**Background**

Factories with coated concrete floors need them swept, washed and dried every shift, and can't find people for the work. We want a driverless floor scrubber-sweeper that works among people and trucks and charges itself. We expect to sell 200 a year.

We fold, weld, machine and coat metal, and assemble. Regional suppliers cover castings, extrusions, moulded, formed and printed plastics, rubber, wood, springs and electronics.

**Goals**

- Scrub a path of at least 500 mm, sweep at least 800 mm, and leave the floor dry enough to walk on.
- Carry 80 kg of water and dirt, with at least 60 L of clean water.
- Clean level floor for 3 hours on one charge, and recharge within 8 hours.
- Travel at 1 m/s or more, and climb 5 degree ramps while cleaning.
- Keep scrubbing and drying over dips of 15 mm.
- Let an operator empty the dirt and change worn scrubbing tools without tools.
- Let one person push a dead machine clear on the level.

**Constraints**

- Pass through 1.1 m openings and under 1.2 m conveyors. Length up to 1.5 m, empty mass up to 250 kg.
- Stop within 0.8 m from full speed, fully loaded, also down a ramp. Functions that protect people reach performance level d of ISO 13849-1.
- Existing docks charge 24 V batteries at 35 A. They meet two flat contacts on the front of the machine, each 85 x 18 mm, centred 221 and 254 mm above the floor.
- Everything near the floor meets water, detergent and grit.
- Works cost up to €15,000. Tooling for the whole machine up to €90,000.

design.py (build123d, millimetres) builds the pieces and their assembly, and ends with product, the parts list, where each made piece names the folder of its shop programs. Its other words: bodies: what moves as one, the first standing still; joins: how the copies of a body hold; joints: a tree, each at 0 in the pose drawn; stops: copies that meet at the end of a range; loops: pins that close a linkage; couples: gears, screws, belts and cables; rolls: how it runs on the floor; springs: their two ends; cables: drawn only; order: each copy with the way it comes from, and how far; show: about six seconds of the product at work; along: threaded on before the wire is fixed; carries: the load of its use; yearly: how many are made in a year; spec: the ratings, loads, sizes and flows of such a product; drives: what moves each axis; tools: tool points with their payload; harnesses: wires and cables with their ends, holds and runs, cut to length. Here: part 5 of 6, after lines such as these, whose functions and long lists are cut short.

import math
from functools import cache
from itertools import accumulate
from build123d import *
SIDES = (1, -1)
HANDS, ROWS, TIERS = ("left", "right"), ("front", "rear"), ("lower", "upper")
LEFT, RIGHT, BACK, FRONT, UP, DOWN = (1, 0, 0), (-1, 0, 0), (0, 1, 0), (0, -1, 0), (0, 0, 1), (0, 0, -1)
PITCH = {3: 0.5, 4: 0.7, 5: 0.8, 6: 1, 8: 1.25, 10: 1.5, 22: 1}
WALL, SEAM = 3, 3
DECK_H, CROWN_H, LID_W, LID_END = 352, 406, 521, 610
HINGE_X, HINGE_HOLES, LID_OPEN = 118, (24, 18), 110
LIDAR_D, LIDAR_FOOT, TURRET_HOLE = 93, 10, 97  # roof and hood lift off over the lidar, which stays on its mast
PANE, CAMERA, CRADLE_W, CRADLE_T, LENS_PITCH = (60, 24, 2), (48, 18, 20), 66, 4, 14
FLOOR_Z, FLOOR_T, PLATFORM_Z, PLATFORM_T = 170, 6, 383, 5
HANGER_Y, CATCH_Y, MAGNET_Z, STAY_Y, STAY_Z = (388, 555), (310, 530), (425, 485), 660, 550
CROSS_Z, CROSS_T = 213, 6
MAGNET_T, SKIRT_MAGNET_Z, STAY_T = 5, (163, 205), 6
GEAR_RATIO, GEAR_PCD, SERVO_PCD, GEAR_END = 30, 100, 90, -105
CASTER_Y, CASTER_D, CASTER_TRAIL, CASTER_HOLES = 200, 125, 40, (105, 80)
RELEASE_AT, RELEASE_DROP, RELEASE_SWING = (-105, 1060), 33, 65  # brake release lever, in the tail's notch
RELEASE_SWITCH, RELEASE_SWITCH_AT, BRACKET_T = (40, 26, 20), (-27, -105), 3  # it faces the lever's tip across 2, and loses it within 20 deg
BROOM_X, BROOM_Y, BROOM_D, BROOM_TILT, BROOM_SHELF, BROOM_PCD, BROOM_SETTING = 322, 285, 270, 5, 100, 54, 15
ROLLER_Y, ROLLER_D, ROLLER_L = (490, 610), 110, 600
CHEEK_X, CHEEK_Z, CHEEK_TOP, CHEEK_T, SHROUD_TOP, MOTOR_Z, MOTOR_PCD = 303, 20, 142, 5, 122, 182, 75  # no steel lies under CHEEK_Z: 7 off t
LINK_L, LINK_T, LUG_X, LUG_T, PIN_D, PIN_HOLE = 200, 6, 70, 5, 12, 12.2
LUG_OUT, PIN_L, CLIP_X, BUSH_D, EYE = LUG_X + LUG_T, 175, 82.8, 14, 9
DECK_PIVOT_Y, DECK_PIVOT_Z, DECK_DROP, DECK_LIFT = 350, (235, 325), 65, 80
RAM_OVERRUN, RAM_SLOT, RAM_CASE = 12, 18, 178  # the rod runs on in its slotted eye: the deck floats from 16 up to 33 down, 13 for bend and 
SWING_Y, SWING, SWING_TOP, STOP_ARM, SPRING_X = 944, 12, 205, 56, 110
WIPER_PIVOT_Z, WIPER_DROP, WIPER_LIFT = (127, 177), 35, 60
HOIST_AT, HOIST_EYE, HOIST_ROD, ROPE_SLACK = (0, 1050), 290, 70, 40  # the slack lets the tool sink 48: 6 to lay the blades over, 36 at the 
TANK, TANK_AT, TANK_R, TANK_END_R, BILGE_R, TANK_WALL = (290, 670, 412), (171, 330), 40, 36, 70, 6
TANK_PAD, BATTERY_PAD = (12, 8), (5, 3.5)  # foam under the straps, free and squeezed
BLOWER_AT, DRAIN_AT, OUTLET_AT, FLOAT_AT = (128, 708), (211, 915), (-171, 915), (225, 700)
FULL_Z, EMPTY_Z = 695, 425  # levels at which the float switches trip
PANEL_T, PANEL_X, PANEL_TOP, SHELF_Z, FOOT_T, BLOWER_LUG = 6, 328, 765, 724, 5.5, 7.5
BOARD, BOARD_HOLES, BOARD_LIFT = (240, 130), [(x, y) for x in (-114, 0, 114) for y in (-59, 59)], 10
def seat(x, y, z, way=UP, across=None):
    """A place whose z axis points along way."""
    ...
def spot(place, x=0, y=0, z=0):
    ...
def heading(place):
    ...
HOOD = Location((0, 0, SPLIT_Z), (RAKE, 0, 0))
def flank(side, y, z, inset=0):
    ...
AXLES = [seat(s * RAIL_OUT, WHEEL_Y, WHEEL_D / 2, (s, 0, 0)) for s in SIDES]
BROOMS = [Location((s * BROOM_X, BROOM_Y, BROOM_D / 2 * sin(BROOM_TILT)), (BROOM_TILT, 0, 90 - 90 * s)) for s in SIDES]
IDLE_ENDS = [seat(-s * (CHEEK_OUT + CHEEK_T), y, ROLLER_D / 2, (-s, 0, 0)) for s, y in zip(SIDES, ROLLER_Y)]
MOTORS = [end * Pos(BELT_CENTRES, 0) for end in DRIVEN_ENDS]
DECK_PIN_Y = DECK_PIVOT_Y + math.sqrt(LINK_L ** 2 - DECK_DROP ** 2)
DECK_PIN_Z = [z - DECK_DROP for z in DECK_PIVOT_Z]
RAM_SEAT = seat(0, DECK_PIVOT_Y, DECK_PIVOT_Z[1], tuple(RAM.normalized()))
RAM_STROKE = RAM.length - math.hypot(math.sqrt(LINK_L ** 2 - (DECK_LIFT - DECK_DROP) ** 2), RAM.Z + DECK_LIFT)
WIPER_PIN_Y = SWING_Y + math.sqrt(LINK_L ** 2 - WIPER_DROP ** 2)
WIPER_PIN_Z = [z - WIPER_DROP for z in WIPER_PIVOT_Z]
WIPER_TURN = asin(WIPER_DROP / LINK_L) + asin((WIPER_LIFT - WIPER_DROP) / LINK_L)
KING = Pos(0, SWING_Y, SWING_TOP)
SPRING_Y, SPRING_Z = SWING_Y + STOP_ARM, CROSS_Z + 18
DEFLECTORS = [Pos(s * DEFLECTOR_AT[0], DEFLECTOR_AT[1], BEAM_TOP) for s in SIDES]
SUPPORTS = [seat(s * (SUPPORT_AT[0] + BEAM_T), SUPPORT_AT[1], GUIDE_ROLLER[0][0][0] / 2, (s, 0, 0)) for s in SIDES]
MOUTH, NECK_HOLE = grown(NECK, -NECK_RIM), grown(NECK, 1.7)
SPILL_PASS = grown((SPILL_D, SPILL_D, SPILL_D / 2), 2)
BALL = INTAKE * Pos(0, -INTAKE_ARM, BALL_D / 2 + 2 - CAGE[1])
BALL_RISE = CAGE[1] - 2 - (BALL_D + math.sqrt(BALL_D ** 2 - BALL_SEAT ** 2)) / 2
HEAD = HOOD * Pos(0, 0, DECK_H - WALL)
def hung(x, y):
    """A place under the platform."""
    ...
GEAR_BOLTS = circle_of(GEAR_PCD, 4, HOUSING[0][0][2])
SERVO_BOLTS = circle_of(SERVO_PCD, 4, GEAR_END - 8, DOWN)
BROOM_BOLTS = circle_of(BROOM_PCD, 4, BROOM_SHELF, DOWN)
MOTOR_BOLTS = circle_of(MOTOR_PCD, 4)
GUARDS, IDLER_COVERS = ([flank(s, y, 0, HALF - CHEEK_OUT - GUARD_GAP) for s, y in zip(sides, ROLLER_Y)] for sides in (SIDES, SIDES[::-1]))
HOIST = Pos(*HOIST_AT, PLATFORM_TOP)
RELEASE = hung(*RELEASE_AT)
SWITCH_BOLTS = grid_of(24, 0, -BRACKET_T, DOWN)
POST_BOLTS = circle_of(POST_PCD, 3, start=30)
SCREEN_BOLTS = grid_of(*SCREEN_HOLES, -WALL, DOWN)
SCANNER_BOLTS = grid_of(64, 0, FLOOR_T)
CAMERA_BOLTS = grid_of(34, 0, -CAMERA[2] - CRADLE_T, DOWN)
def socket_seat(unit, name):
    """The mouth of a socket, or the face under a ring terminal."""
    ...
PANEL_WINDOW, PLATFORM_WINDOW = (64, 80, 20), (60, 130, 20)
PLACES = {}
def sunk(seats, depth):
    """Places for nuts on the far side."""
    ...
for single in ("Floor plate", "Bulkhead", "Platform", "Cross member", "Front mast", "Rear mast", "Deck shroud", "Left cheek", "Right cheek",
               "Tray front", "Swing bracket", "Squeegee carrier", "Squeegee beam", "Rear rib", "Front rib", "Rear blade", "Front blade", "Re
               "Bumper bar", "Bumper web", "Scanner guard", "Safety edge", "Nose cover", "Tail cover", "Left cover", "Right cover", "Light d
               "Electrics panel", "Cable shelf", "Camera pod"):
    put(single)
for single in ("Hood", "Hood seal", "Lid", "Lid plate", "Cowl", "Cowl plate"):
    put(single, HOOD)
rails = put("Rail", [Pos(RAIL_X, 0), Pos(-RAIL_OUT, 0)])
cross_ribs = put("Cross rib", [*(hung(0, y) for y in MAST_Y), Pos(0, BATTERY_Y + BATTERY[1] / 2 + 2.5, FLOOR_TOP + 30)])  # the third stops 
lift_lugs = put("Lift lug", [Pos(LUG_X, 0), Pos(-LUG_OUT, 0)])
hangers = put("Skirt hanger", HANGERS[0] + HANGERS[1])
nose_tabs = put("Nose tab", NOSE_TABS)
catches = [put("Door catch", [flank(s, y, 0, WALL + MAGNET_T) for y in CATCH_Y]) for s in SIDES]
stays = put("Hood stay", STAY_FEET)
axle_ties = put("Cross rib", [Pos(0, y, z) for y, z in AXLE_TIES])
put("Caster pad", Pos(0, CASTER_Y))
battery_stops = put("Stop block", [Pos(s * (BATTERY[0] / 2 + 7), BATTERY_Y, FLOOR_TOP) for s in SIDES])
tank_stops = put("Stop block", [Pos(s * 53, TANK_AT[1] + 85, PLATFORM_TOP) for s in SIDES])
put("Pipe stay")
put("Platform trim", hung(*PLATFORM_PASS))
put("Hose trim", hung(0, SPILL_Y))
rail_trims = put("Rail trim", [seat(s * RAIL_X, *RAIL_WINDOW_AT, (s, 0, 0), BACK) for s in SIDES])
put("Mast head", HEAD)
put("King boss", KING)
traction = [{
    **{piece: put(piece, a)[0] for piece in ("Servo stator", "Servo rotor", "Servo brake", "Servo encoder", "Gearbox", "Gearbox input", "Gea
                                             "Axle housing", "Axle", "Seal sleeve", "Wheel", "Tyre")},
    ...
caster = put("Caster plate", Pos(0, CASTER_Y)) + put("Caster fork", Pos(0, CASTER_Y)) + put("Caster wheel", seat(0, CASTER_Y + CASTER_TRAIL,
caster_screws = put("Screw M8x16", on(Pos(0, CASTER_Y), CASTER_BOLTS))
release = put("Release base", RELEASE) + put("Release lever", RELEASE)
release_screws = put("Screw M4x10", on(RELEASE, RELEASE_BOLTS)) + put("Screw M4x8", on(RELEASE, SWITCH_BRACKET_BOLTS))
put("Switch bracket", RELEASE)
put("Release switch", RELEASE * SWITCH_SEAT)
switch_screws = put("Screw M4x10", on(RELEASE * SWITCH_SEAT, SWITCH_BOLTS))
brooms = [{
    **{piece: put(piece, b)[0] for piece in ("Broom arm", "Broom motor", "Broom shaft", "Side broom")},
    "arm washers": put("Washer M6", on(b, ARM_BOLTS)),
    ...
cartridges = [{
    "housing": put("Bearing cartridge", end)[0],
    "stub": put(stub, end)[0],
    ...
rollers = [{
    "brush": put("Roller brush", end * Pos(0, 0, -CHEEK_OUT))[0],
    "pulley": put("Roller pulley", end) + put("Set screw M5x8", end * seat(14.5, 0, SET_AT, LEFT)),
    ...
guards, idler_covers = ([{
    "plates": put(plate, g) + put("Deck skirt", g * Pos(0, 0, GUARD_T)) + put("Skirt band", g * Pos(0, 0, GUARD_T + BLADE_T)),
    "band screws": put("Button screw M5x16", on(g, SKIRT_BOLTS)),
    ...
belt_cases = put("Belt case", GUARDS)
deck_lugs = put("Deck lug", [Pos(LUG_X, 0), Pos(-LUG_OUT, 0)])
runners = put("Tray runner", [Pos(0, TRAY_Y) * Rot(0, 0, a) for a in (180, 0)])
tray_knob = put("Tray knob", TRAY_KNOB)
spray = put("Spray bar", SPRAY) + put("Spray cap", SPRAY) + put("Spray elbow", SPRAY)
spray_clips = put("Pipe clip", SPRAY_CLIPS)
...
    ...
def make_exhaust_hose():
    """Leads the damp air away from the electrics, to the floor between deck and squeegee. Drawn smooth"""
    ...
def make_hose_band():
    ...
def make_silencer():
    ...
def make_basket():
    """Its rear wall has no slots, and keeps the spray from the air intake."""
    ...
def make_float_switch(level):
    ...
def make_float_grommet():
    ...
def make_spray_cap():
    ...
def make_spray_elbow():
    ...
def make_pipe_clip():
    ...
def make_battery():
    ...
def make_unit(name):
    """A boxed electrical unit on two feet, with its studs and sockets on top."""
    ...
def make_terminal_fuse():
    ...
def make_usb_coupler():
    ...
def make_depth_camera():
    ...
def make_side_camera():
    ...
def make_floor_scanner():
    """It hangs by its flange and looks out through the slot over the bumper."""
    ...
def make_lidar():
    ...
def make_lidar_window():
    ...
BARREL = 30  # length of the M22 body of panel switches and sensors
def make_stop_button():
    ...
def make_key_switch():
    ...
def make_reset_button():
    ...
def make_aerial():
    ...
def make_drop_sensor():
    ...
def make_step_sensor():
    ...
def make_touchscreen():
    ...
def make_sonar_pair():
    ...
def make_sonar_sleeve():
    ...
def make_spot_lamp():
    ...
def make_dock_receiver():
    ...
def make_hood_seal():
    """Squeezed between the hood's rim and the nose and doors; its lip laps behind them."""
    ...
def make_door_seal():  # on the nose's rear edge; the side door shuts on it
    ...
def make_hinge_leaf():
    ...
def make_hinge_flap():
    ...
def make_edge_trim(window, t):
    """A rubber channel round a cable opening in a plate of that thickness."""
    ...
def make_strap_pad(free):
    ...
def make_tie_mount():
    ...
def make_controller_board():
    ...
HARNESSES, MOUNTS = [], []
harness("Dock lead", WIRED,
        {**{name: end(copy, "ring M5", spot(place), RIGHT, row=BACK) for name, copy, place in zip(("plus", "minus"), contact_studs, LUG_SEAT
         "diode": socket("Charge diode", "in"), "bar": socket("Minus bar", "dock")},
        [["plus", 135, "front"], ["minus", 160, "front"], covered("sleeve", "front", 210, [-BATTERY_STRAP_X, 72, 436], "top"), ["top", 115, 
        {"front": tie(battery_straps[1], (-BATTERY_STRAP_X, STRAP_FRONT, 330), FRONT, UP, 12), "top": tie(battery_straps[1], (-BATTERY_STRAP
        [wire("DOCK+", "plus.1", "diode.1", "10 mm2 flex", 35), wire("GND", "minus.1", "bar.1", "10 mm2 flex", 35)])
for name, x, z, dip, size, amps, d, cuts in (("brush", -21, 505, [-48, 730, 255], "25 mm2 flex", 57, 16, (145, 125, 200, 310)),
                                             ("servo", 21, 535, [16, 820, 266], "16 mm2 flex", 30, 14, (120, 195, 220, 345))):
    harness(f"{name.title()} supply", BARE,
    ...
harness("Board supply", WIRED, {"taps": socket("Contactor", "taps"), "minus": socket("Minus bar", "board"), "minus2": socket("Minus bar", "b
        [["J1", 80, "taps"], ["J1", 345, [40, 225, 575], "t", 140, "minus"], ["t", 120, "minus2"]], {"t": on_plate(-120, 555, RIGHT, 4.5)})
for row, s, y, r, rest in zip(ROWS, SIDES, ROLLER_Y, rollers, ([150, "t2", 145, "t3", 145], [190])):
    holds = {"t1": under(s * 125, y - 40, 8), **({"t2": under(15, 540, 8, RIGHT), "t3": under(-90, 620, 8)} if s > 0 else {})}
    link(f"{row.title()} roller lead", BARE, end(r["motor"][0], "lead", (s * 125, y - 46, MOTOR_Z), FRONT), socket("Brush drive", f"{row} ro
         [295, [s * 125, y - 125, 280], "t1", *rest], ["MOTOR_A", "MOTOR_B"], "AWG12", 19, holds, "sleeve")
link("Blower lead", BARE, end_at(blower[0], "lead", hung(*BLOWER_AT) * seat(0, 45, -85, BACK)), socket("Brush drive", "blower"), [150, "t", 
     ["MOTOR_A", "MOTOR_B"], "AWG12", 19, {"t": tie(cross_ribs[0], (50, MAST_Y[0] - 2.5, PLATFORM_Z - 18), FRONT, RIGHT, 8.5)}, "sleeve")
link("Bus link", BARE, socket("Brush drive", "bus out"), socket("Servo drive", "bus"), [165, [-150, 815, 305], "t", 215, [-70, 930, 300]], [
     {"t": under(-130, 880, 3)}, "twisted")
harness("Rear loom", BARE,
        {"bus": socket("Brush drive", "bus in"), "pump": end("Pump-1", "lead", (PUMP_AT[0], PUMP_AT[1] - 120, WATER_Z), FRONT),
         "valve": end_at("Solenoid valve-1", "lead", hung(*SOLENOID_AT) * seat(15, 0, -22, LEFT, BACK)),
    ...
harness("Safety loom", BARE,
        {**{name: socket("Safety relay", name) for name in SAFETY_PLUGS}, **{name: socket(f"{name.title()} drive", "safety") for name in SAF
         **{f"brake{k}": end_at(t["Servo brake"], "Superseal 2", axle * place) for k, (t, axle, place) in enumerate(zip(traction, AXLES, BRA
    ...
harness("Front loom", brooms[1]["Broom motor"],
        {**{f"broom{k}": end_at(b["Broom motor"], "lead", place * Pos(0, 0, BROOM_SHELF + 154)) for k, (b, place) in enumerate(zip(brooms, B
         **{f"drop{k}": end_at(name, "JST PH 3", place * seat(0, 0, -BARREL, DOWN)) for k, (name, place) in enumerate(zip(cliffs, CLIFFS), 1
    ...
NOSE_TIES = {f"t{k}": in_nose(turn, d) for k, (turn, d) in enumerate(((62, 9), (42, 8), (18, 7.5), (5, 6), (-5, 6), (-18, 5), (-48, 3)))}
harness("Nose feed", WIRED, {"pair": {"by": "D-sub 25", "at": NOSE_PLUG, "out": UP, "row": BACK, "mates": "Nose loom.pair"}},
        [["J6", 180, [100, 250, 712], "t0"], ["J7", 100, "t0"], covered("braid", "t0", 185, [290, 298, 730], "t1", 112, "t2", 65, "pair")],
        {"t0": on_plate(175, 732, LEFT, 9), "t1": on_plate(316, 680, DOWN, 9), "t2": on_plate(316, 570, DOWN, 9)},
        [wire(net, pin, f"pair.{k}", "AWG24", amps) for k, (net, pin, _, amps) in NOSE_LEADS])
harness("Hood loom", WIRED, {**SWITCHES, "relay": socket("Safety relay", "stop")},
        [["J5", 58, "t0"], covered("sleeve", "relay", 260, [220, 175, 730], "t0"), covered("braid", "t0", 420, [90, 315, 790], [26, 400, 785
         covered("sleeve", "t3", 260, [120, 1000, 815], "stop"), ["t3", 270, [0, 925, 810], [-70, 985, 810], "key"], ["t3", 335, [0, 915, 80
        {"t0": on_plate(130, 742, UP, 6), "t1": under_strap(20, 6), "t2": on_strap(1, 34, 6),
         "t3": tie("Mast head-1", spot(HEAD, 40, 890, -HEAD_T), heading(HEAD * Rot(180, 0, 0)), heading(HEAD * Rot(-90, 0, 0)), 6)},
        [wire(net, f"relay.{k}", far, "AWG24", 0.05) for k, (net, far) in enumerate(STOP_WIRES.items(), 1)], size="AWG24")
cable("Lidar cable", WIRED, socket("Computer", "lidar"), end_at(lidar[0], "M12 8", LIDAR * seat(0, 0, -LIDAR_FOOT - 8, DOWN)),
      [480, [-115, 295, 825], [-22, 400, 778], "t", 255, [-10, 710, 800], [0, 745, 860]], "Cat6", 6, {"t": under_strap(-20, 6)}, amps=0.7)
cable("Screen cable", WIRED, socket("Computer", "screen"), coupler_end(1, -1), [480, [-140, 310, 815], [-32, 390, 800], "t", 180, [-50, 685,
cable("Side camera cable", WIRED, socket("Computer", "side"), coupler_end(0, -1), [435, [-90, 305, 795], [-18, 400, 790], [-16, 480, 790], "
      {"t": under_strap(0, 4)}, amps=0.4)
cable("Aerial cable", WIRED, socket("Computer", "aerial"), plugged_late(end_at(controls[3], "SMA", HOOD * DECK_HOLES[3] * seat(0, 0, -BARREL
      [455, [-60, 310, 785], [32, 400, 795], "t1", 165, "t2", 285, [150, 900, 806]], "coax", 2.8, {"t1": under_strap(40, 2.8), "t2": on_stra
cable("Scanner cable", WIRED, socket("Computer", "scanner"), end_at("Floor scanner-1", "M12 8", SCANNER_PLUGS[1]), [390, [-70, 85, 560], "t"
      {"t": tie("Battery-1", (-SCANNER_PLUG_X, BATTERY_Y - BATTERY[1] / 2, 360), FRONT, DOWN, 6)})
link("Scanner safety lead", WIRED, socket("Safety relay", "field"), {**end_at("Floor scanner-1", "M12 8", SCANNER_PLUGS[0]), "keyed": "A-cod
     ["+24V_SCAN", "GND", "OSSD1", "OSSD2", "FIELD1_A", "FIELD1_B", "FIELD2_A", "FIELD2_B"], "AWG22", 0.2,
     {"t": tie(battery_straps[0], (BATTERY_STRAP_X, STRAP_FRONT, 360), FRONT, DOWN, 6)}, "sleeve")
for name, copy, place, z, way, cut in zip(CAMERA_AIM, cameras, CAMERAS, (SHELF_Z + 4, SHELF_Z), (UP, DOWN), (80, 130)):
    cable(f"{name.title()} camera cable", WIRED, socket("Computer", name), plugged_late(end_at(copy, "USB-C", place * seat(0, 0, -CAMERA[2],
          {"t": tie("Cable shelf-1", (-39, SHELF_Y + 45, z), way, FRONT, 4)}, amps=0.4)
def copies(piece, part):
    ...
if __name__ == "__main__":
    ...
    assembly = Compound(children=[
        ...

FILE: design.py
        *copies("Broom motor", make_broom_motor()),  # Broom motor
        *copies("Broom shaft", make_broom_shaft()),  # Broom shaft
        *copies("Side broom", make_side_broom()),  # Side broom
        *copies("Washer M5", make_ring(5.3, 10, 1)),  # Washer M5
        *copies("Screw M5x10", make_screw(5, 10)),  # Screw M5x10
        *copies("Screw M5x12", make_screw(5, 12)),  # Screw M5x12
        *copies("Thumb screw", make_thumb_screw(6, 12, 30)),  # Thumb screw
        *copies("Bearing cartridge", make_bearing_cartridge()),  # Bearing cartridge
        *copies("Drive stub", make_drive_stub()),  # Drive stub
        *copies("Roller bearing inner", make_bearing_ring(15, 20.4, 32, 9, True)),  # Roller bearing inner
        *copies("Roller bearing outer", make_bearing_ring(15, 20.4, 32, 9, False)),  # Roller bearing outer
        *copies("Idler stub", make_idler_stub()),  # Idler stub
        *copies("Roller brush", make_roller_brush()),  # Roller brush
        *copies("Roller pulley", make_roller_pulley()),  # Roller pulley
        *copies("Set screw M5x8", make_set_screw(8)),  # Set screw M5x8
        *copies("E-clip 12", make_e_clip(12, 23, 1.3)),  # E-clip 12
        *copies("Idler plate", make_idler_plate()),  # Idler plate
        *copies("Belt", make_belt()),  # Belt
        *copies("Roller motor", make_roller_motor()),  # Roller motor
        *copies("Roller armature", make_roller_armature()),  # Roller armature
        *copies("Motor pulley", make_motor_pulley()),  # Motor pulley
        *copies("Screw M6x16", make_screw(6, 16)),  # Screw M6x16
        *copies("Belt guard", make_belt_guard()),  # Belt guard
        *copies("Deck skirt", make_deck_skirt()),  # Deck skirt
        *copies("Skirt band", make_skirt_band()),  # Skirt band
        *copies("Belt case", make_belt_case()),  # Belt case
        *copies("Button screw M5x16", make_button_screw(5, 16)),  # Button screw M5x16
        *copies("Lock nut M5", make_lock_nut(5)),  # Lock nut M5
        *copies("Guard spacer", make_guard_spacer()),  # Guard spacer
        *copies("Screw M5x60", make_screw(5, 60)),  # Screw M5x60
        *copies("Deck lug", make_deck_lug()),  # Deck lug
        *copies("Tray knob", make_thumb_screw(5, 8, 22)),  # Tray knob
        *copies("Spray bar", make_spray_bar()),  # Spray bar
        *copies("Spray cap", make_spray_cap()),  # Spray cap
        *copies("Spray elbow", make_spray_elbow()),  # Spray elbow
        *copies("Pipe clip", make_pipe_clip()),  # Pipe clip
        *copies("Button screw M4x12", make_button_screw(4, 12)),  # Button screw M4x12
        *copies("Lock nut M4", make_lock_nut(4)),  # Lock nut M4
        *copies("Link pin", make_link_pin()),  # Link pin
        *copies("E-clip 9", make_e_clip(9, 18.5, 1.1)),  # E-clip 9
        *copies("Link", make_link()),  # Link
        *copies("Link bush", make_flanged_bush(PIN_D + 0.06, BUSH_D, LINK_T, 20, 1)),  # Link bush
        *copies("Deck actuator", make_deck_actuator()),  # Deck actuator
        *copies("Deck actuator rod", make_deck_actuator_rod()),  # Deck actuator rod
        *copies("Pin spacer", make_pin_spacer()),  # Pin spacer
        *copies("King pin", make_king_pin()),  # King pin
        *copies("King bush", make_flanged_bush(20, 23, 15, 30, 2)),  # King bush
        *copies("Stop pin", make_stop_pin()),  # Stop pin
        *copies("Spring pin", make_anchor_pin(25, SPRING_Z - CROSS_Z)),  # Spring pin
        *copies("Centring spring", make_ring(11, 16, SPRING_X - 8)),  # Centring spring
        *copies("Suction port", make_suction_port()),  # Suction port
        *copies("Support arm", make_support_arm()),  # Support arm
        *copies("Deflector roller", make_guide_roller()),  # Deflector roller
        *copies("Roller bush", make_roller_bush()),  # Roller bush
        *copies("Washer M8", make_ring(8.4, 16, 1.6)),  # Washer M8
        *copies("Button screw M8x50", make_button_screw(8, 50)),  # Button screw M8x50
        *copies("Lock nut M8", make_lock_nut(8)),  # Lock nut M8
        *copies("Support wheel", make_guide_roller()),  # Support wheel
        *copies("Button screw M5x10", make_button_screw(5, 10)),  # Button screw M5x10
        *copies("Squeegee actuator", make_squeegee_actuator()),  # Squeegee actuator
        *copies("Squeegee actuator rod", make_squeegee_actuator_rod()),  # Squeegee actuator rod
        *copies("Recovery tank", make_recovery_tank()),  # Recovery tank
        *copies("Clean tank", make_clean_tank()),  # Clean tank
        *copies("Basket", make_basket()),  # Basket
        *copies("Tank seal", make_tank_seal(12)),  # Tank seal
        *copies("Standpipe", make_standpipe()),  # Standpipe
        *copies("Suction pipe", make_suction_pipe()),  # Suction pipe
        *copies("Float switch", make_float_switch(FULL_Z)),  # Float switch
        *copies("Float grommet", make_float_grommet()),  # Float grommet
        *copies("Drain valve", make_drain_valve()),  # Drain valve
        *copies("Outlet valve", make_outlet_valve()),  # Outlet valve
        *copies("Clamp half", make_clamp_half()),  # Clamp half
        *copies("Screw M6x70", make_screw(6, 70)),  # Screw M6x70
        *copies("Lock nut M6", make_lock_nut(6)),  # Lock nut M6
        *copies("Hose cuff", make_hose_cuff()),  # Hose cuff
        *copies("Blower", make_blower()),  # Blower
        *copies("Blower rotor", make_blower_rotor()),  # Blower rotor
        *copies("Silencer", make_silencer()),  # Silencer
        *copies("Pump", make_pump()),  # Pump
        *copies("Solenoid valve", make_solenoid_valve()),  # Solenoid valve
        *copies("Screw M4x12", make_screw(4, 12)),  # Screw M4x12
        *copies("Screw M4x10", make_screw(4, 10)),  # Screw M4x10
        *copies("Tank strap", make_tank_strap()),  # Tank strap
        *copies("Tank pad", make_strap_pad(TANK_PAD[0])),  # Tank pad
        *copies("Button screw M5x8", make_button_screw(5, 8)),  # Button screw M5x8
        *copies("Battery", make_battery()),  # Battery
        *copies("Battery strap", make_battery_strap()),  # Battery strap
        *copies("Battery pad", make_strap_pad(BATTERY_PAD[0])),  # Battery pad
        *copies("Computer", make_unit("Computer")),  # Computer
        *copies("Safety relay", make_unit("Safety relay")),  # Safety relay
        *copies("Contactor", make_unit("Contactor")),  # Contactor
        *copies("Isolator", make_unit("Isolator")),  # Isolator
        *copies("Main fuse", make_unit("Main fuse")),  # Main fuse
        *copies("Charge diode", make_unit("Charge diode")),  # Charge diode
        *copies("Minus bar", make_unit("Minus bar")),  # Minus bar
        *copies("Servo drive", make_unit("Servo drive")),  # Servo drive
        *copies("Brush drive", make_unit("Brush drive")),  # Brush drive
        *copies("Panel trim", make_edge_trim(PANEL_WINDOW, PANEL_T)),  # Panel trim
        *copies("Controller board", make_controller_board()),  # Controller board
        *copies("Standoff", make_ring(3, 4.2, BOARD_LIFT + PANEL_T)),  # Standoff
        *copies("Screw M3x8", make_screw(3, 8)),  # Screw M3x8
        *copies("Screw M6x12", make_screw(6, 12)),  # Screw M6x12
        *copies("Depth camera", make_depth_camera()),  # Depth camera
        *copies("Floor scanner", make_floor_scanner()),  # Floor scanner
        *copies("Drop sensor", make_drop_sensor()),  # Drop sensor
        *copies("Panel nut", make_nut(22, 27, 4)),  # Panel nut
        *copies("Charging contact", make_charging_contact()),  # Charging contact
        *copies("Screw M5x25", make_screw(5, 25)),  # Screw M5x25
        *copies("Contact stud", make_rod(5, 40)),  # Contact stud
        *copies("Contact nut", make_nut(5, 8, 4.7)),  # Contact nut
        *copies("Lidar post", make_lidar_post()),  # Lidar post
        *copies("Lidar", make_lidar()),  # Lidar
        *copies("Lidar window", make_lidar_window()),  # Lidar window
        *copies("Bumper stay", make_bumper_stay()),  # Bumper stay
        *copies("Cover block", make_cover_block()),  # Cover block
        *copies("Sonar pair", make_sonar_pair()),  # Sonar pair
        *copies("Sonar sleeve", make_sonar_sleeve()),  # Sonar sleeve
        *copies("Spot lamp", make_spot_lamp()),  # Spot lamp
        *copies("Dock receiver", make_dock_receiver()),  # Dock receiver
        *copies("Side door", make_side_door()),  # Side door
        *copies("Magnet", make_dowel(20, 5)),  # Magnet
        *copies("Skirt door", make_skirt_door()),  # Skirt door
        *copies("Cover screw", make_button_screw(5, 14)),  # Cover screw
        *copies("Teardrop panel", make_teardrop_panel()),  # Teardrop panel
        *copies("Camera pane", make_camera_pane()),  # Camera pane
        *copies("Side camera", make_side_camera()),  # Side camera
        *copies("Touchscreen", make_touchscreen()),  # Touchscreen
        *copies("Screw M4x8", make_screw(4, 8)),  # Screw M4x8
        *copies("Stop button", make_stop_button()),  # Stop button
        *copies("Key switch", make_key_switch()),  # Key switch
        *copies("Reset button", make_reset_button()),  # Reset button
        *copies("Aerial", make_aerial()),  # Aerial
        *copies("Turret", make_turret()),  # Turret
        *copies("Hinge leaf", make_hinge_leaf()),  # Hinge leaf
        *copies("Hinge flap", make_hinge_flap()),  # Hinge flap
        *copies("Cable shelf", make_cable_shelf()),  # Cable shelf
        *copies("Upper cradle", make_upper_cradle()),  # Upper cradle
        *copies("Lower cradle", make_lower_cradle()),  # Lower cradle
        *copies("Nose tab", make_nose_tab()),  # Nose tab
        *copies("Nose block", make_nose_block()),  # Nose block
        *copies("Cover packer", make_cover_packer()),  # Cover packer
        *copies("Cowl post", make_cowl_post()),  # Cowl post
        *copies("Idler cover", make_idler_cover()),  # Idler cover
        *copies("Idler spacer", make_idler_spacer()),  # Idler spacer
        *copies("Tank lid", make_tank_lid()),  # Tank lid
        *copies("Lid gasket", make_lid_gasket()),  # Lid gasket
        *copies("Spill tray", make_spill_tray()),  # Spill tray
        *copies("Spill outlet", make_spill_outlet()),  # Spill outlet
        *copies("Float cage", make_float_cage()),  # Float cage
        *copies("Float ball", make_float_ball()),  # Float ball
        *copies("Drain nozzle", make_drain_nozzle()),  # Drain nozzle
        *copies("Hose clip", make_hose_clip()),  # Hose clip
        *copies("Release base", make_release_base()),  # Release base
        *copies("Release lever", make_release_lever()),  # Release lever
        *copies("Step sensor", make_step_sensor()),  # Step sensor
        *copies("USB coupler", make_usb_coupler()),  # USB coupler
        *copies("Neck trim", make_edge_trim(NECK_HOLE, WALL)),  # Neck trim
        *copies("Hose trim", make_edge_trim(SPILL_PASS, PLATFORM_T)),  # Hose trim
        *copies("Turret trim", make_edge_trim((TURRET_HOLE, TURRET_HOLE, TURRET_HOLE / 2), WALL)),  # Turret trim
        *copies("Drain seal", make_tank_seal(TANK_WALL)),  # Drain seal
        *copies("Low level switch", make_float_switch(EMPTY_Z)),  # Low level switch
        *copies("Brush fuse", make_terminal_fuse()),  # Brush fuse
        *copies("Servo fuse", make_terminal_fuse()),  # Servo fuse
        *copies("Roller seal", make_ring(20, 32, 5)),  # Roller seal
        *copies("Idler dowel", make_dowel(6, 10)),  # Idler dowel
        *copies("Washer M6", make_ring(6.4, 12, 1.6)),  # Washer M6
        *copies("Screw M5x55", make_screw(5, 55)),  # Screw M5x55
        *copies("Set screw M5x16", make_set_screw(16)),  # Set screw M5x16
        *copies("Tie mount", make_tie_mount()),  # Tie mount
        *copies("Tray runner", make_tray_runner()),  # Tray runner
        *copies("Lid plate", make_lid_plate()),  # Lid plate
        *copies("Cowl plate", make_cowl_plate()),  # Cowl plate
        *copies("Hood seal", make_hood_seal()),  # Hood seal
        *copies("Door seal", make_door_seal()),  # Door seal
        *copies("Exhaust hose", make_exhaust_hose()),  # Exhaust hose
        *copies("Hose band", make_hose_band()),  # Hose band
        *copies("Scanner guard", make_scanner_guard()),  # Scanner guard
        *copies("Switch bracket", make_switch_bracket()),  # Switch bracket
        *copies("Release switch", make_release_switch()),  # Release switch
        *copies("Button screw M4x16", make_button_screw(4, 16)),  # Button screw M4x16
    ])


# ---------------------------------------------------------------- the product

def made(kind, *names):
    return {name: {"folder": name.lower().replace(" ", "_"), "material": kind[0], "finish": kind[1]} for name in names}


def bought(what, grams, finish="black plastic", material="ABS", **more):
    return {"bought": what, "grams": grams, "finish": finish, "material": material, **more}


def threads(seats, d, start, end, male=False):
    return [{"male": male, "d": d, "pitch": PITCH[d], "from": spot(s, 0, 0, -start), "to": spot(s, 0, 0, -end)} for s in seats]


def flat(*things):
    """Copies' names out of nested lists."""
    return [name for thing in things for name in ([thing] if isinstance(thing, str) else flat(*(thing.values() if isinstance(thing, dict) else thing)))]


def joined(kind, host, *guests):
    return [[guest, host, kind] for guest in flat(*guests)]


def pairs(kind, first, second):
    return [[a, b, kind] for a, b in zip(flat(first), flat(second))]


def step(copies, way=None, travel=60):
    """Copies that come from that way, or along the z axis of a place."""
    way = heading(way) if isinstance(way, Location) else way
    return {"put": flat(copies), **({"from": list(way), "travel": travel} if way else {})}


def each(copies, places, travel=40):
    return [step(name, place, travel) for name, place in zip(copies, places)]


def mounts_on(*hosts, travel=10):
    return [step(name, place, travel) for name, host, place in MOUNTS if host in flat(hosts)]


def moved_in(copies, *path):
    return {"put": flat(copies), "path": [list(move) for move in path]}


def group(name, *steps):
    return {"group": name, "steps": list(steps)}


def against(place):
    return place * Rot(180, 0, 0)


def hinge(name, parent, at, axis=LEFT, **more):
    return {"name": name, "type": "hinge", "on": parent, "moves": name, "at": list(at), "axis": list(axis), **more}


def slide(name, parent, at, axis, travel, back=0, **more):
    return {**hinge(name, parent, at, axis), "type": "slide", "range": [-back, travel], **more}


PALE_ABS, DARK_ABS = ("ABS", "#d2d2d4 plastic"), ("ABS", "#23252e plastic")
COATED_STEEL, PLATED_STEEL = ("mild steel S235", "black paint"), ("mild steel S235", "zinc steel")
STAINLESS, ALUMINIUM_BAR = ("stainless steel 304", "stainless steel"), ("aluminium 6061-T6", "aluminium")
STEEL, CASE, RUBBER = ("steel", "steel C45"), ("black paint", "aluminium A380"), ("black rubber", "rubber EPDM")
SERVO = "brushless servo motor 24 V 400 W 3000 rpm 1.27 Nm, size 80, IP65, with SIL 2 serial encoder and 1.3 Nm spring brake with Bowden release"
GEARBOX = "planetary gearbox 30:1, size 90, keyed hollow output 20"
WHEEL = "drive wheel 250 x 68, polyurethane tyre, bore 25 with keyway"
CASTER = "swivel castor 125, plate 135 x 110, 300 kg"
BROOM_MOTOR = "gear motor 24 V 50 W 25:1 120 rpm, sealed output"
ROLLER_MOTOR = "permanent-magnet motor 24 V 370 W 1800 rpm, IP55"
RAM_UNIT = "linear actuator 24 V 1000 N, stroke 44, self-locking, with slotted rod eye, end switches and potentiometer"
HOIST_UNIT = "linear actuator 24 V 500 N, stroke 100, self-locking, with end switches"
BLOWER = "bypass vacuum blower motor 24 V 450 W 17000 rpm with inlet seal"
LIDAR_UNIT = "16-line lidar 12 V 8 W, Ethernet"
HINGE = "torque hinge 40 x 52, 2 Nm, with end stop at 110 degrees"
RELEASE_UNIT = "spring-return steel hand lever for two Bowden cables, with end stops"
SHUT_OFF = "vacuum float shut-off for pipe 40, with screen cage and hollow ball"
GUIDES = [f"{hand} {what}" for what in ("deflector", "support") for hand in HANDS]
BARREL_THREAD = threads([Location()], 22, 0, BARREL, True)

PIECES = {
    **made(PALE_ABS, "Hood", "Lid", "Cowl", "Turret", "Teardrop panel", "Camera pod"),
    **made(DARK_ABS, "Nose cover", "Left cover", "Right cover", "Tail cover", "Side door", "Skirt door", "Cover block", "Nose block", "Cover packer",
           "Upper cradle", "Lower cradle", "Spill tray", "Tank lid"),
    **made(("foam", "black foam"), "Lid gasket"),
    **made(("acrylic", "clear"), "Camera pane"),
    **made(("acrylic", "#9cc4ff plastic"), "Light diffuser"),
    **made(("copper", "copper"), "Charging contact"),
    **made(COATED_STEEL, "Floor plate", "Rail", "Bulkhead", "Platform", "Cross rib", "Cross member", "King boss", "Front mast", "Rear mast", "Mast head", "Lift lug",
           "Skirt hanger", "Door catch", "Hood stay", "Bumper bar", "Bumper web", "Bumper stay", "Broom arm", "Swing bracket", "King pin", "Stop pin", "Caster pad",
           "Stop block", "Pipe stay", "Nose tab", "Scanner guard"),
    **made(PLATED_STEEL, "Link", "End washer", "Battery strap"),
    **made(("steel C45", "blackened steel"), "Axle"),
    **made(STAINLESS, "Seal sleeve", "Drive stub", "Idler stub", "Tray", "Tray end", "Tray front", "Spray bar", "Squeegee carrier", "Squeegee beam", "Rear rib",
           "Front rib", "Rear band", "Front band", "Suction port", "Support arm", "Roller bush", "Tank strap", "Switch bracket"),
    **made(("stainless steel 304", "black paint"), "Deck shroud", "Left cheek", "Right cheek", "Deck lug", "Tray runner", "Idler plate", "Idler cover", "Belt guard", "Belt case", "Skirt band"),
    **made(("stainless steel 420", "stainless steel"), "Link pin"),
    **made(ALUMINIUM_BAR, "Axle housing", "Bearing cartridge", "Roller pulley", "Motor pulley", "Guard spacer", "Idler spacer", "Lidar post", "Cowl post"),
    **made(("aluminium 5052-H32", "aluminium"), "Electrics panel", "Cable shelf", "Lid plate", "Cowl plate"),
    **made(("rubber NR", "#8a2f24 rubber"), "Rear blade", "Front blade"),
    **made(("rubber EPDM", "black rubber"), "Deck skirt"),
    **made(("acetal (POM)", "black plastic"), "Contact block", "Pin spacer"),
    **made(("HDPE", "#b9bcc0 plastic"), "Recovery tank", "Clean tank"),
    **made(("PVC", "grey plastic"), "Standpipe"),
    **made(("FR4", "green plastic"), "Controller board"),
    "Deflector roller": {"folder": "guide_roller", "material": "acetal (POM)", "finish": "#e8622a plastic"},
    "Support wheel": {"folder": "guide_roller", "material": "acetal (POM)", "finish": "grey plastic"},
    "Centring spring": {"folder": "centring_spring", "material": "stainless steel 301", "finish": "stainless steel"},
    "Servo stator": bought(SERVO, 1500, *CASE),
    "Servo rotor": bought(SERVO, 550, *STEEL),
    "Servo brake": bought(SERVO, 600, *STEEL),
    "Servo encoder": bought(SERVO, 120),
    "Gearbox": bought(GEARBOX, 3100, "aluminium", "steel C45", threads=threads(GEAR_BOLTS, 8, 17, 34) + threads(SERVO_BOLTS, 5, 8, 20)),
    "Gearbox input": bought(GEARBOX, 300, *STEEL),
    "Gearbox output": bought(GEARBOX, 400, *STEEL),
    "Wheel": bought(WHEEL, 2700, "#b4b2ac paint", "aluminium A356"),
    "Tyre": bought(WHEEL, 750, "#55565a rubber", "TPU"),
    **{f"Axle bearing {part}": bought("sealed ball bearing 6205-2RS C3", 64, *STEEL) for part in ("inner", "outer")},  # C3, as both rings are pressed
    **{f"Roller bearing {part}": bought("stainless sealed ball bearing 6002-2RS C3", 15, "stainless steel", "stainless steel 420") for part in ("inner", "outer")},
    "Roller seal": bought("radial shaft seal 20 x 32 x 5 NBR", 5, "black rubber", "rubber NBR"),
    "Idler dowel": {"bought": "ISO2338 6x10", "finish": "stainless steel"},
    "Release base": bought(RELEASE_UNIT, 160, *CASE),
    "Release lever": bought(RELEASE_UNIT, 140, "red paint", "mild steel S235"),  # the target of the inductive switch
    "Release switch": bought("inductive safety switch 24 V 0.5 W, range 4 mm, PL d, two OSSD outputs, IP67", 50, "yellow plastic", threads=threads(SWITCH_BOLTS, 4, BRACKET_T, 12)),
    "Lip seal": bought("radial shaft seal 32 x 47 x 7 NBR", 14, "black rubber", "rubber NBR"),
    "Gearbox key": bought("parallel key DIN 6885 A 6 x 6 x 25", 7, *STEEL),
    "Wheel key": bought("parallel key DIN 6885 A 8 x 7 x 32", 13, *STEEL),
    "Caster plate": bought(CASTER, 950, "zinc steel", "mild steel S235"),
    "Caster fork": bought(CASTER, 900, "zinc steel", "mild steel S235"),
    "Caster wheel": bought(CASTER, 900, "#55565a plastic", "PA6"),
    "Broom motor": bought(BROOM_MOTOR, 1650, *CASE, threads=threads(BROOM_BOLTS, 5, 4, 14)),
    "Broom shaft": bought(BROOM_MOTOR, 200, *STEEL, threads=threads([seat(0, 0, 60, DOWN)], 6, 0, 14)),
    "Side broom": bought("side broom 270, nylon bristles, D-bore 12", 600, "#1c1c20 plastic", "PA6"),
    "Roller brush": bought("roller brush 110 x 600, nylon bristles, square drive 17", 1700, "#2a2a2e plastic", "PA6"),
    "Roller motor": bought(ROLLER_MOTOR, 3300, *CASE, threads=threads(MOTOR_BOLTS, 6, CHEEK_T, 19)),
    "Roller armature": bought(ROLLER_MOTOR, 1700, *STEEL),
    "Belt": bought("ribbed belt 7 PJ 397", 20, *RUBBER),
    "Deck actuator": bought(RAM_UNIT, 950, *CASE),
    "Deck actuator rod": bought(RAM_UNIT, 200, "stainless steel", "stainless steel 304"),
    "Squeegee actuator": bought(HOIST_UNIT, 800, *CASE),
    "Squeegee actuator rod": bought(HOIST_UNIT, 130, "stainless steel", "stainless steel 304"),
    "Link bush": bought("flanged polymer plain bearing 12 x 14 x 7", 1, material="acetal (POM)"),
    "King bush": bought("flanged polymer plain bearing 20 x 23 x 17", 3, material="acetal (POM)"),
    "Spring pin": bought("spring anchor pin DIN 1469 C 8 x 25", 9, *STEEL),
    "Spray cap": bought("push-in end cap 12", 5, material="acetal (POM)"),
    "Spray elbow": bought("push-in elbow 12 to 8", 12, material="acetal (POM)"),
    "Pipe clip": bought("pipe clip 12", 4, material="PA6"),
    "Basket": bought("debris basket 131 x 167 x 160", 150, material="PP"),
    "Spill outlet": bought("flanged hose tail 22", 8),
    "Drain nozzle": bought("drain hose end 38 with plug", 90, *RUBBER),
    "Hose clip": bought("spring clip for hose 47", 14, material="PA6"),
    "Drain seal": bought("flush tank wall grommet for pipe 40, EPDM", 10, *RUBBER),
    "Tank seal": bought("tank wall grommet for pipe 40, EPDM", 14, *RUBBER),
    "Float cage": bought(SHUT_OFF, 70, "grey plastic", "PP"),
    "Float ball": bought(SHUT_OFF, 8, "white plastic", "PP"),
    "Suction pipe": bought("swept PVC pipe bend 40 x 2", 260, "grey plastic", "PVC"),
    "Float switch": bought("float switch 24 V, stem 16, with sealed socket", 40, material="PP"),
    "Low level switch": bought("float switch 24 V, stem 16 x 400, with sealed socket", 70, material="PP"),
    "Float grommet": bought("tank wall grommet 16 x 22, EPDM", 3, *RUBBER),
    "Drain valve": bought("PVC drain ball valve DN32 with two elbows and hose tail", 480, "grey plastic", "PVC"),
    "Outlet valve": bought("flanged tank outlet 40 with strainer bowl and shut-off cock", 180, material="PP"),
    "Pump": bought("diaphragm pump 24 V 30 W 3 L/min", 900),
    "Solenoid valve": bought("solenoid valve 24 V 5 W, normally shut", 160),
    "Blower": bought(BLOWER, 1700, "zinc steel", "steel DC01"),
    "Blower rotor": bought(BLOWER, 700, "aluminium", "aluminium 5052-H32"),
    "Silencer": bought("foam exhaust silencer 40", 20, "dark grey foam", "foam"),
    "Exhaust hose": bought("wire-reinforced polyurethane hose 36 x 40, cut to length", 140, "grey plastic", "TPU"),
    "Hose band": bought("worm-drive hose clip DIN 3017 32 to 50", 20, "stainless steel", "stainless steel 304"),
    "Hood seal": bought("self-adhesive hollow EPDM lip seal 5.5 x 14, cut to length", 70, *RUBBER),
    "Door seal": bought("self-adhesive hollow EPDM edge seal 3.3 x 14, cut to length", 8, *RUBBER),
    "Battery": bought("LiFePO4 battery 25.6 V 230 Ah with BMS protection, thermistor, CAN gauge, key input and separate charge terminal", 39000, "#30445c paint", "steel DC01"),
    "Computer": bought("fanless navigation computer 24 V 45 W with inertial unit, radio and CAN", 1900, *CASE),
    "Safety relay": bought("configurable safety relay 24 V 3 W, PL d, IP65, with two-channel inputs, contactor monitoring and short-circuit-proof 1 A outputs", 520, "yellow plastic"),
    "Contactor": bought("contactor 24 V 150 A with a mirror contact, and a fused 10 A tap before and behind its contacts", 480,
                        threads=threads([socket_seat("Contactor", name) for name in BRANCHES], 8, -14, 0, True)),
    **{f"{name} fuse": bought(f"screw-on terminal fuse M8 {amps} A 58 V", 30, threads=threads([Location()], 8, -14.5, 0)) for name, amps in (("Brush", 70), ("Servo", 50))},
    "Isolator": bought("battery isolator switch 48 V 200 A", 330, "red plastic"),
    "Main fuse": bought("fuse 100 A 32 V in holder", 130),
    "Charge diode": bought("ideal-diode module 24 V 80 A with 40 A fuse", 180, *CASE),
    "Minus bar": bought("six-stud busbar 150 A", 310),
    "Servo drive": bought("dual servo drive 24 V 2 x 25 A, 50 A peak, CANopen, IP67, with 120 ohm bus terminator, logic supply, two-channel STO and safe speed monitor", 950, *CASE),
    "Brush drive": bought("three-channel DC motor driver 24 V 3 x 25 A, 40 A peak, CAN, IP67, with current limit and two-channel STO", 850, *CASE),
    "Depth camera": bought("stereo depth camera module 5 V 2 W, 87 x 58 degrees, USB-C", 35, *CASE, threads=threads(CAMERA_BOLTS, 3, CRADLE_T, 10)),
    "USB coupler": bought("self-adhesive USB-C coupler", 10),
    "Step sensor": bought("side-looking time-of-flight sensor 5 V, range 2 m", 5, "#101014 plastic"),
    "Side camera": bought("depth camera module 5 V 2 W with USB-C lead", 35, "#101014 plastic"),
    "Floor scanner": bought("safety laser scanner 24 V 4 W, PL d, 270 degrees, range 3 m, four field sets switched by two input pairs, two OSSD outputs, Ethernet", 480, threads=threads(SCANNER_BOLTS, 4, 6, 14)),
    "Lidar": bought(LIDAR_UNIT, 800, "#d2d2d4 paint", "aluminium 6061-T6", threads=threads(sunk(POST_BOLTS, LIDAR_FOOT), 5, 0, 10)),
    "Lidar window": bought(LIDAR_UNIT, 40, "#101a1a plastic", "PC"),
    "Drop sensor": bought("infrared drop sensor M22 5 V", 30, threads=BARREL_THREAD),
    "Stop button": bought("emergency stop button 22 mm 24 V, two break contacts", 55, "red plastic", threads=BARREL_THREAD),
    "Key switch": bought("key switch 22 mm 24 V", 60, "chrome", "zinc", threads=BARREL_THREAD),
    "Reset button": bought("push button 22 mm 24 V", 30, "blue plastic", threads=BARREL_THREAD),
    "Aerial": bought("stub aerial 2.4 GHz, M22 panel mount", 45, "#d2d2d4 plastic", threads=BARREL_THREAD),
    "Panel nut": bought("panel nut M22 x 1", 6, "nickel", "brass C360", threads=threads([Location()], 22, -4, 0)),
    "Touchscreen": bought("10 inch touchscreen 5 V 6 W with USB-C lead, IP65", 1100, threads=threads(SCREEN_BOLTS, 4, 3, 11)),
    "Sonar pair": bought("ultrasonic range sensor 5 V, two heads", 20, "#23252e plastic"),
    "Sonar sleeve": bought("sensor grommet 13 x 16", 1, "#8a8c98 rubber", "silicone"),
    "Spot lamp": bought("blue LED spot lamp 24 V 3 W", 45, "#c8d0f0 plastic", "aluminium 6061-T6"),
    "Dock receiver": bought("infrared dock receiver 5 V", 2, "#c8c8d0 plastic", "PC"),
    "LED strip": bought("sleeved blue LED strip 24 V 8 W", 70, "#9cc4ff plastic", "PVC"),
    "Safety edge": bought("two-ribbed safety switch edge 40 x 21, 24 V", 560, "#202126 rubber", "rubber EPDM"),
    "Hinge leaf": bought(HINGE, 25, "#8a8c90 paint", "zinc"),
    "Hinge flap": bought(HINGE, 22, "#8a8c90 paint", "zinc"),
    "Tray knob": bought("domed thumb screw M5 x 8, stainless stud with locking patch", 8, material="PA6", threads=threads([Location()], 5, 0, 8, True)),
    "Thumb screw": bought("domed thumb screw M6 x 12, stainless stud with locking patch", 14, "#dcdcde plastic", "PA6", threads=threads([Location()], 6, 0, 12, True)),
    "Tie mount": bought("self-adhesive cable tie mount 19 x 19", 1, material="PA6"),
    **{f"{host} trim": bought("edge trim EPDM, cut to length", 15, *RUBBER) for host in ("Panel", "Platform", "Rail", "Neck", "Hose", "Turret")},
    "Tank pad": bought("self-adhesive EPDM foam strip 30 x 12", 7, "black foam", "foam"),
    "Battery pad": bought("self-adhesive EPDM foam strip 30 x 5", 3, "black foam", "foam"),
    "Clamp half": bought("half of pipe clamp DIN 3015-1 size 40", 22, material="PP"),
    "Hose cuff": bought("push-on cuff for 38 mm suction hose", 25, *RUBBER),
    "Contact stud": {"bought": "ROD M5x40", "finish": "brass", "material": "brass C360"},
    "Contact nut": {"bought": "ISO4032 M5", "finish": "brass", "material": "brass C360"},
    "Washer M5": {"bought": "ISO7089 M5"},
    "Washer M6": {"bought": "ISO7089 M6"},
    "Magnet": {"bought": "MAGNET 20x5"},
    "Standoff": {"bought": "STANDOFF M3x16"},
    "Washer M8": {"bought": "ISO7089 M8"},
    "Set screw M5x8": {"bought": "ISO4026 M5x8"},
    "Set screw M5x16": {"bought": "ISO4026 M5x16"},
    "Cover screw": {"bought": "ISO7380 M5x14", "finish": "blackened steel"},
    "End screw": bought("button screw M10 x 20 with thread-locking patch DIN 267-27", 17, "stainless steel", "stainless steel 304", threads=threads([Location()], 10, 0, 20, True)),

    # Screws and set screws in tapped metal go in with medium thread-locker, which no join names
    **{name: {"bought": f"{standard} {name.split()[-1]}", "finish": "stainless steel"} for name in PLACES
       for kind, standard in (("Screw", "ISO4762"), ("Button screw", "ISO7380"), ("Lock nut", "ISO10511"), ("E-clip", "DIN6799")) if name.startswith(kind)},
}

BODIES = {
    "frame": ["Platform-1"],
    "caster swivel": caster[1:2],
    "caster wheel": caster[2:],
    "deck": flat("Deck shroud-1", "Left cheek-1", "Right cheek-1", "Tray-1", "Tray end-1", "Tray front-1", tray_knob, runners, deck_lugs, guards, idler_covers, belt_cases, spray, spray_clips, clip_screws, clip_nuts,
                 deck_pins, ram_spacers[1], ram_bushes[1], [(c["housing"], c["outer"], c["seal"], c["screws"]) for c in cartridges],
                 [(r["motor"][0], r["belt"], r["screws"], r["plate"], r["dowels"], r["knobs"]) for r in rollers]),
    "deck actuator": ram[:1] + ram_bushes[0],
    "deck lift": ram[1:],
    "squeegee swing": flat("Swing bracket-1", "King pin-1", "Stop pin-1", king_cap, wiper_pivots),
    "squeegee": flat("Squeegee carrier-1", "Squeegee beam-1", "Suction port-1", cuffs[1], [f"{name}-1" for name in STRIPS], support_arms, rear_screws, front_screws, beam_knobs, wiper_pins,
                     [flat(g)[1:] for g in guides]),
    "squeegee lift": hoist[1:],
    "blower": blower[1:],
    "float ball": shut_off[1:],
    "brake release": release[1:],
    "lid": flat("Lid-1", "Lid plate-1", lid_leaves, hinge_screws[1], hinge_nuts[1]),
    **{name: [g["roller"]] for name, g in zip(GUIDES, guides)},
}
JOINTS = [
    hinge("caster swivel", "frame", (0, CASTER_Y, FLOOR_Z - 20), UP),
    hinge("caster wheel", "caster swivel", (0, CASTER_Y + CASTER_TRAIL, CASTER_D / 2)),
    hinge("deck actuator", "frame", spot(RAM_SEAT)),
    slide("deck lift", "deck actuator", spot(RAM_SEAT, 0, 0, 150), heading(against(RAM_SEAT)), round(RAM_STROKE - 0.05, 1), RAM_OVERRUN),
    *[hinge(f"{tier} deck links", "frame", (0, DECK_PIVOT_Y, z)) for tier, z in zip(TIERS, DECK_PIVOT_Z)],
    hinge("deck", "lower deck links", (0, DECK_PIN_Y, DECK_PIN_Z[0])),
    slide("squeegee lift", "frame", spot(HOIST), UP, WIPER_LIFT, ROPE_SLACK),
    hinge("squeegee swing", "frame", spot(KING, 0, 0, 23), UP, range=[-SWING, SWING]),  # all that the wheels, close ahead of its ends, leave it
    hinge("lower squeegee links", "squeegee swing", (0, SWING_Y, WIPER_PIVOT_Z[0])),
    hinge("upper squeegee links", "squeegee swing", (0, SWING_Y, WIPER_PIVOT_Z[1])),
    hinge("squeegee", "lower squeegee links", (0, WIPER_PIN_Y, WIPER_PIN_Z[0])),
    *[hinge(name, "squeegee", spot(place, 0, 0, 19), heading(place)) for name, place in zip(GUIDES, DEFLECTORS + SUPPORTS)],
    hinge("blower", "frame", spot(hung(*BLOWER_AT), 0, 0, -100), UP),
    slide("float ball", "frame", spot(BALL), UP, round(BALL_RISE - 0.05, 1)),
    hinge("brake release", "frame", spot(RELEASE, 0, 0, -RELEASE_DROP), range=[0, RELEASE_SWING], holds_by=release),
    hinge("lid", "frame", spot(HOOD, 0, LID_END, CROWN_H + 5.5), RIGHT, range=[0, LID_OPEN], holds_by=[fixed_leaves[0], lid_leaves[0]]),
]
COUPLES = [{"follows": "squeegee", "drive": "squeegee lift", "ratio": -WIPER_TURN / WIPER_LIFT, "cable": True}]  # the rope's mean ratio; below 0 it goes slack and the tool floats
DRIVES = [
    {"joint": "deck lift", "by": ram, "rated": 1000, "peak": 1500, "speed": 5, "brake": True},
    {"joint": "squeegee lift", "by": hoist, "rated": 500, "peak": 750, "speed": 15, "brake": True},
    {"joint": "blower", "by": blower, "rated": 0.18, "peak": 0.5, "speed": 17000 * 6},
]
JOINS = [
    *joined("weld", "Floor plate-1", rails, "Bulkhead-1", "Caster pad-1", cross_ribs[2], battery_stops),  # chassis: MIG fillets
    *joined("weld", "Bulkhead-1", rails, lift_lugs),
    *[join for rail in rails for join in joined("weld", rail, cross_ribs, axle_ties, "Cross member-1")],
    *joined("weld", "Cross member-1", "King boss-1"),
    *joined("weld", "Platform-1", rails, "Bulkhead-1", cross_ribs[:2], hangers, nose_tabs, catches, stays, tank_stops, "Pipe stay-1", "Front mast-1", "Rear mast-1"),
    *joined("weld", "Mast head-1", "Front mast-1", "Rear mast-1"),
    *joined("weld", "Bumper bar-1", bumper_stays, "Bumper web-1", "Scanner guard-1"),
    *joined("weld", "Bumper web-1", "Scanner guard-1"),
    *joined("weld", "Swing bracket-1", "King pin-1", "Stop pin-1"),
    *joined("weld", "Deck shroud-1", "Left cheek-1", "Right cheek-1", deck_lugs, runners[1]),  # stainless: TIG
    *[join for hand in HANDS for join in joined("weld", f"{hand.title()} cheek-1", runners)],
    *joined("weld", "Tray-1", "Tray end-1", "Tray front-1"),
    *joined("weld", "Squeegee beam-1", "Rear rib-1", "Front rib-1", "Suction port-1", support_arms),
    *joined("press", "King boss-1", king_bushes),
    *joined("press", "Electrics panel-1", standoffs),
    *joined("press", "Cross member-1", spring_pins),
    *[join for tier in deck_links + wiper_links for link in tier for join in joined("press", link[0], link[1:])],
    *joined("press", ram[0], ram_bushes[0]),
    *joined("press", spray[0], spray[1:]),
    *joined("clamp", spray[0], spray_clips),
    *pairs("press", tank_seals, [tanks[0], tanks[0], tanks[1], tanks[0]]),
    *pairs("press", ["Standpipe-1", "Drain valve-1", "Outlet valve-1", "Suction pipe-1"], tank_seals),
    *pairs("press", [floats, float_seals, "Silencer-1", shut_off[0]], [float_seals, tanks, "Exhaust hose-1", "Standpipe-1"]),
    *joined("press", blower[0], "Exhaust hose-1"),
    *joined("clamp", "Exhaust hose-1", "Hose band-1"),
    *pairs("rests", ["Basket-1", lid_gaskets], [tanks[0], tanks]),
    *pairs("glue", lid_gaskets, tank_lids),
    *joined("press", "Spill tray-1", neck_seals),
    *pairs("press", neck_seals, tanks),
    *joined("glue", "Spill tray-1", "Spill outlet-1"),  # solvent cement
    *pairs("press", cuffs, ["Suction pipe-1", "Suction port-1", "Drain valve-1"]),
    *joined("clamp", "Hose clip-1", "Drain nozzle-1"),
    *joined("glue", tank_straps[1], couplers),
    *[join for pipe, clamp in zip(("Drain valve-1", "Suction pipe-1", "Exhaust hose-1"), pipe_clamps) for join in joined("clamp", pipe, clamp["halves"])],
    *pairs("glue", [tank_pads, battery_pads], [[(strap, strap) for strap in tank_straps], battery_straps]),
    *[join for cover, some in zip(("Nose", "Left", "Right", "Tail"), blocks) for join in joined("glue", f"{cover} cover-1", some)],  # methacrylate
    *joined("glue", "Nose cover-1", "Light diffuser-1", "LED strip-1", "Spot lamp-1", "Dock receiver-1", step_eyes, door_seals),
    *joined("press", "Nose cover-1", sleeves),
    *joined("press", "Tail cover-1", tail_sleeves),
    *pairs("press", [(name, name) for name in sonars + tail_sonars], sleeves + tail_sleeves),
    *joined("glue", "Bumper bar-1", "Safety edge-1"),
    *joined("glue", "Hood-1", "Teardrop panel-1", "Camera pod-1", "Hood seal-1"),
    *joined("glue", "Teardrop panel-1", panes),
    *pairs("glue", cradles, panes),
    *joined("glue", "Cowl-1", "Turret-1", "Cowl plate-1"),  # both plates: elastic methacrylate
    *joined("glue", "Lid-1", "Lid plate-1"),
    *[[name, host, "glue"] for name, host, _ in MOUNTS],
    *joined("glue", "Camera pod-1", "Side camera-1"),
]
for k, (s, hand, row, tier) in enumerate(zip(SIDES, HANDS, ROWS, TIERS)):
    t, b, r, ends = traction[k], brooms[k], rollers[k], cartridges[k::2]
    BODIES |= {
        f"{hand} wheel": flat([t[part] for part in ("Axle", "Seal sleeve", "Wheel", "Tyre", "Gearbox output", "inner", "keys", "washer", "end screw")]),
        f"{hand} rotor": [t["Servo rotor"], t["Gearbox input"]],
        f"{hand} broom": flat(b["Broom shaft"], b["Side broom"], b["hub screw"]),
        f"{row} roller": flat(r["brush"], r["pulley"], r["clip"], [(c["stub"], c["inner"]) for c in ends]),
        f"{row} armature": flat(r["motor"][1], r["pinion"]),
        f"{tier} deck links": flat(deck_links[k]),
        f"{tier} squeegee links": flat(wiper_links[k]),
        f"{hand} door": flat(doors[k], magnets[k]),
        f"{hand} skirt door": flat(skirts[k], skirt_magnets[k]),
    }
    JOINTS += [
        hinge(f"{hand} wheel", "frame", spot(AXLES[k], 0, 0, 32)),
        hinge(f"{hand} rotor", "frame", spot(AXLES[k], 0, 0, GEAR_END - 40)),
        hinge(f"{hand} broom", "frame", spot(BROOMS[k], 0, 0, BROOM_SHELF + 10), [-s * v for v in heading(BROOMS[k])]),
        hinge(f"{row} roller", "deck", (0, ROLLER_Y[k], ROLLER_D / 2), (s, 0, 0)),
        hinge(f"{row} armature", "deck", spot(MOTORS[k], 0, 0, -90), (s, 0, 0)),
        slide(f"{hand} door", "frame", spot(flank(s, sum(CATCH_Y) / 2, MAGNET_Z[0])), (s, 0, 0), 60, loose=True),  # it sticks to its catches by four magnets
        slide(f"{hand} skirt door", "frame", spot(flank(s, sum(HANGER_Y) / 2, SKIRT_MAGNET_Z[0])), (s, 0, 0), 60, loose=True),  # and this one to its hangers
    ]
    COUPLES += [
        {"follows": f"{hand} rotor", "drive": f"{hand} wheel", "ratio": GEAR_RATIO, "between": [t["Gearbox input"], t["Gearbox output"]], "unit": True},
        {"follows": f"{row} armature", "drive": f"{row} roller", "between": [r["pinion"][0], r["pulley"][0]], "belt": r["belt"][0]},
    ]
    DRIVES += [
        {"joint": f"{hand} wheel", "by": [t["Servo stator"], t["Servo rotor"]], "rated": 25, "peak": 50, "speed": 92 * 6, "brake": True},
        {"joint": f"{hand} broom", "by": [b["Broom motor"], b["Broom shaft"]], "rated": 3, "peak": 6, "speed": 120 * 6},
        {"joint": f"{row} roller", "by": r["motor"], "rated": 3.6, "peak": 8, "speed": 900 * 6},
    ]
    JOINS += [
        *joined("press", t["Axle"], t["inner"]), *joined("press", t["Axle housing"], t["outer"], t["seal"]),
        *[join for c in ends for join in joined("press", c["stub"], c["inner"]) + joined("press", c["housing"], c["outer"], c["seal"])],
        *joined("press", r["plate"][0], r["dowels"]),
        *joined("glue", doors[k], magnets[k]), *joined("glue", skirts[k], skirt_magnets[k]), *joined("glue", f"{hand.title()} cover-1", packers[k]),
        *joined("weld", guards[k]["plates"][0], belt_cases[k]),
    ]


def chassis_steps():
    return [
        step("Floor plate-1"), step("Caster pad-1", DOWN), step(["Bulkhead-1", battery_stops], UP), step(lift_lugs, BACK), step(rails, UP, 230), step(axle_ties, DOWN, 200),
        group("cross member", step("Cross member-1"), step("King boss-1", UP)), step("@cross member", UP, 200), step(cross_ribs, UP, 220),
        group("platform", step("Platform-1"), step([hangers, nose_tabs], DOWN), step([catches, stays, tank_stops, "Pipe stay-1", "Front mast-1", "Rear mast-1"], UP), step("Mast head-1", UP)),
        step("@platform", UP, 300), {"put": ["Platform trim-1", "Hose trim-1", *rail_trims], "in_place": "wound"},  # trim is pushed on round the edge
        step(king_bushes[0], DOWN), step([king_bushes[1], spring_pins], UP, 40),
        group("lidar", step(lidar), step(lidar_studs, against(HEAD)), step(posts, against(HEAD))), step("@lidar", HEAD), step(post_screws, against(HEAD), 30),
        step(caster, DOWN), step(caster_screws, DOWN, 30), *mounts_on("Platform-1", "Bulkhead-1", "Mast head-1", rails), *mounts_on(cross_ribs, axle_ties, "Cross member-1", travel=30),
    ]


def traction_steps(t, out, hand):
    inward, way = against(out), heading(out)[0]
    return [
        group(f"{hand} gearmotor", step([t[part] for part in ("Gearbox", "Gearbox input", "Gearbox output")]),
              step([t[f"Servo {part}"] for part in ("stator", "rotor", "brake", "encoder")], inward), step(t["servo screws"], inward, 140)),
        moved_in(f"@{hand} gearmotor", (-12 * way, 0, 0), (0, 0, -150)),
        group(f"{hand} axle", step(t["Axle"]), step([t["inner"][0], t["outer"][0]], inward), step([t["inner"][1], t["outer"][1]], out, 90), step(t["keys"][0], UP, 20)),
        group(f"{hand} hub", step(t["Axle housing"]), step(f"@{hand} axle", inward, 130), step(t["seal"], out, 70), step(t["Seal sleeve"], out, 70), step(t["keys"][1], UP, 20)),
        step(f"@{hand} hub", out), step(t["screws"], out, 90), step([t["Wheel"], t["Tyre"]], out), step(t["washer"], out), step(t["end screw"], out),
    ]


def cartridge_steps(k, end):
    c, inward = cartridges[k], against(end)
    return [group(f"cartridge {k + 1}", step(c["housing"]), *[step([c["inner"][j], c["outer"][j]], inward) for j in (1, 0)], step(c["seal"], inward), step(c["stub"], inward, 70)),
            step(f"@cartridge {k + 1}", end), step(c["screws"], end)]


def guard_steps(name, g, out, *more):
    return [group(name, step(g["plates"][0]), *more, step(g["plates"][1], out), step(g["plates"][2], out), step(g["band screws"], out), step(g["nuts"], against(out))),
            step(g["spacers"], out), step(f"@{name}", out), step(g["screws"], out, 80)]


def brush_steps(k, row):
    """On the finished machine and by hand, as the operator changes a brush."""
    r, end = rollers[k], IDLE_ENDS[k]
    return [group(f"{row} idler door", step(r["plate"]), step(r["dowels"], against(end)), *cartridge_steps(k + 2, end), step(r["clip"], DOWN, 40),
                  *guard_steps(f"{row} idler cover", idler_covers[k], IDLER_COVERS[k])),
            step(r["brush"], end, 720), step(f"@{row} idler door", end, 120), step(r["knobs"], end, 100)]
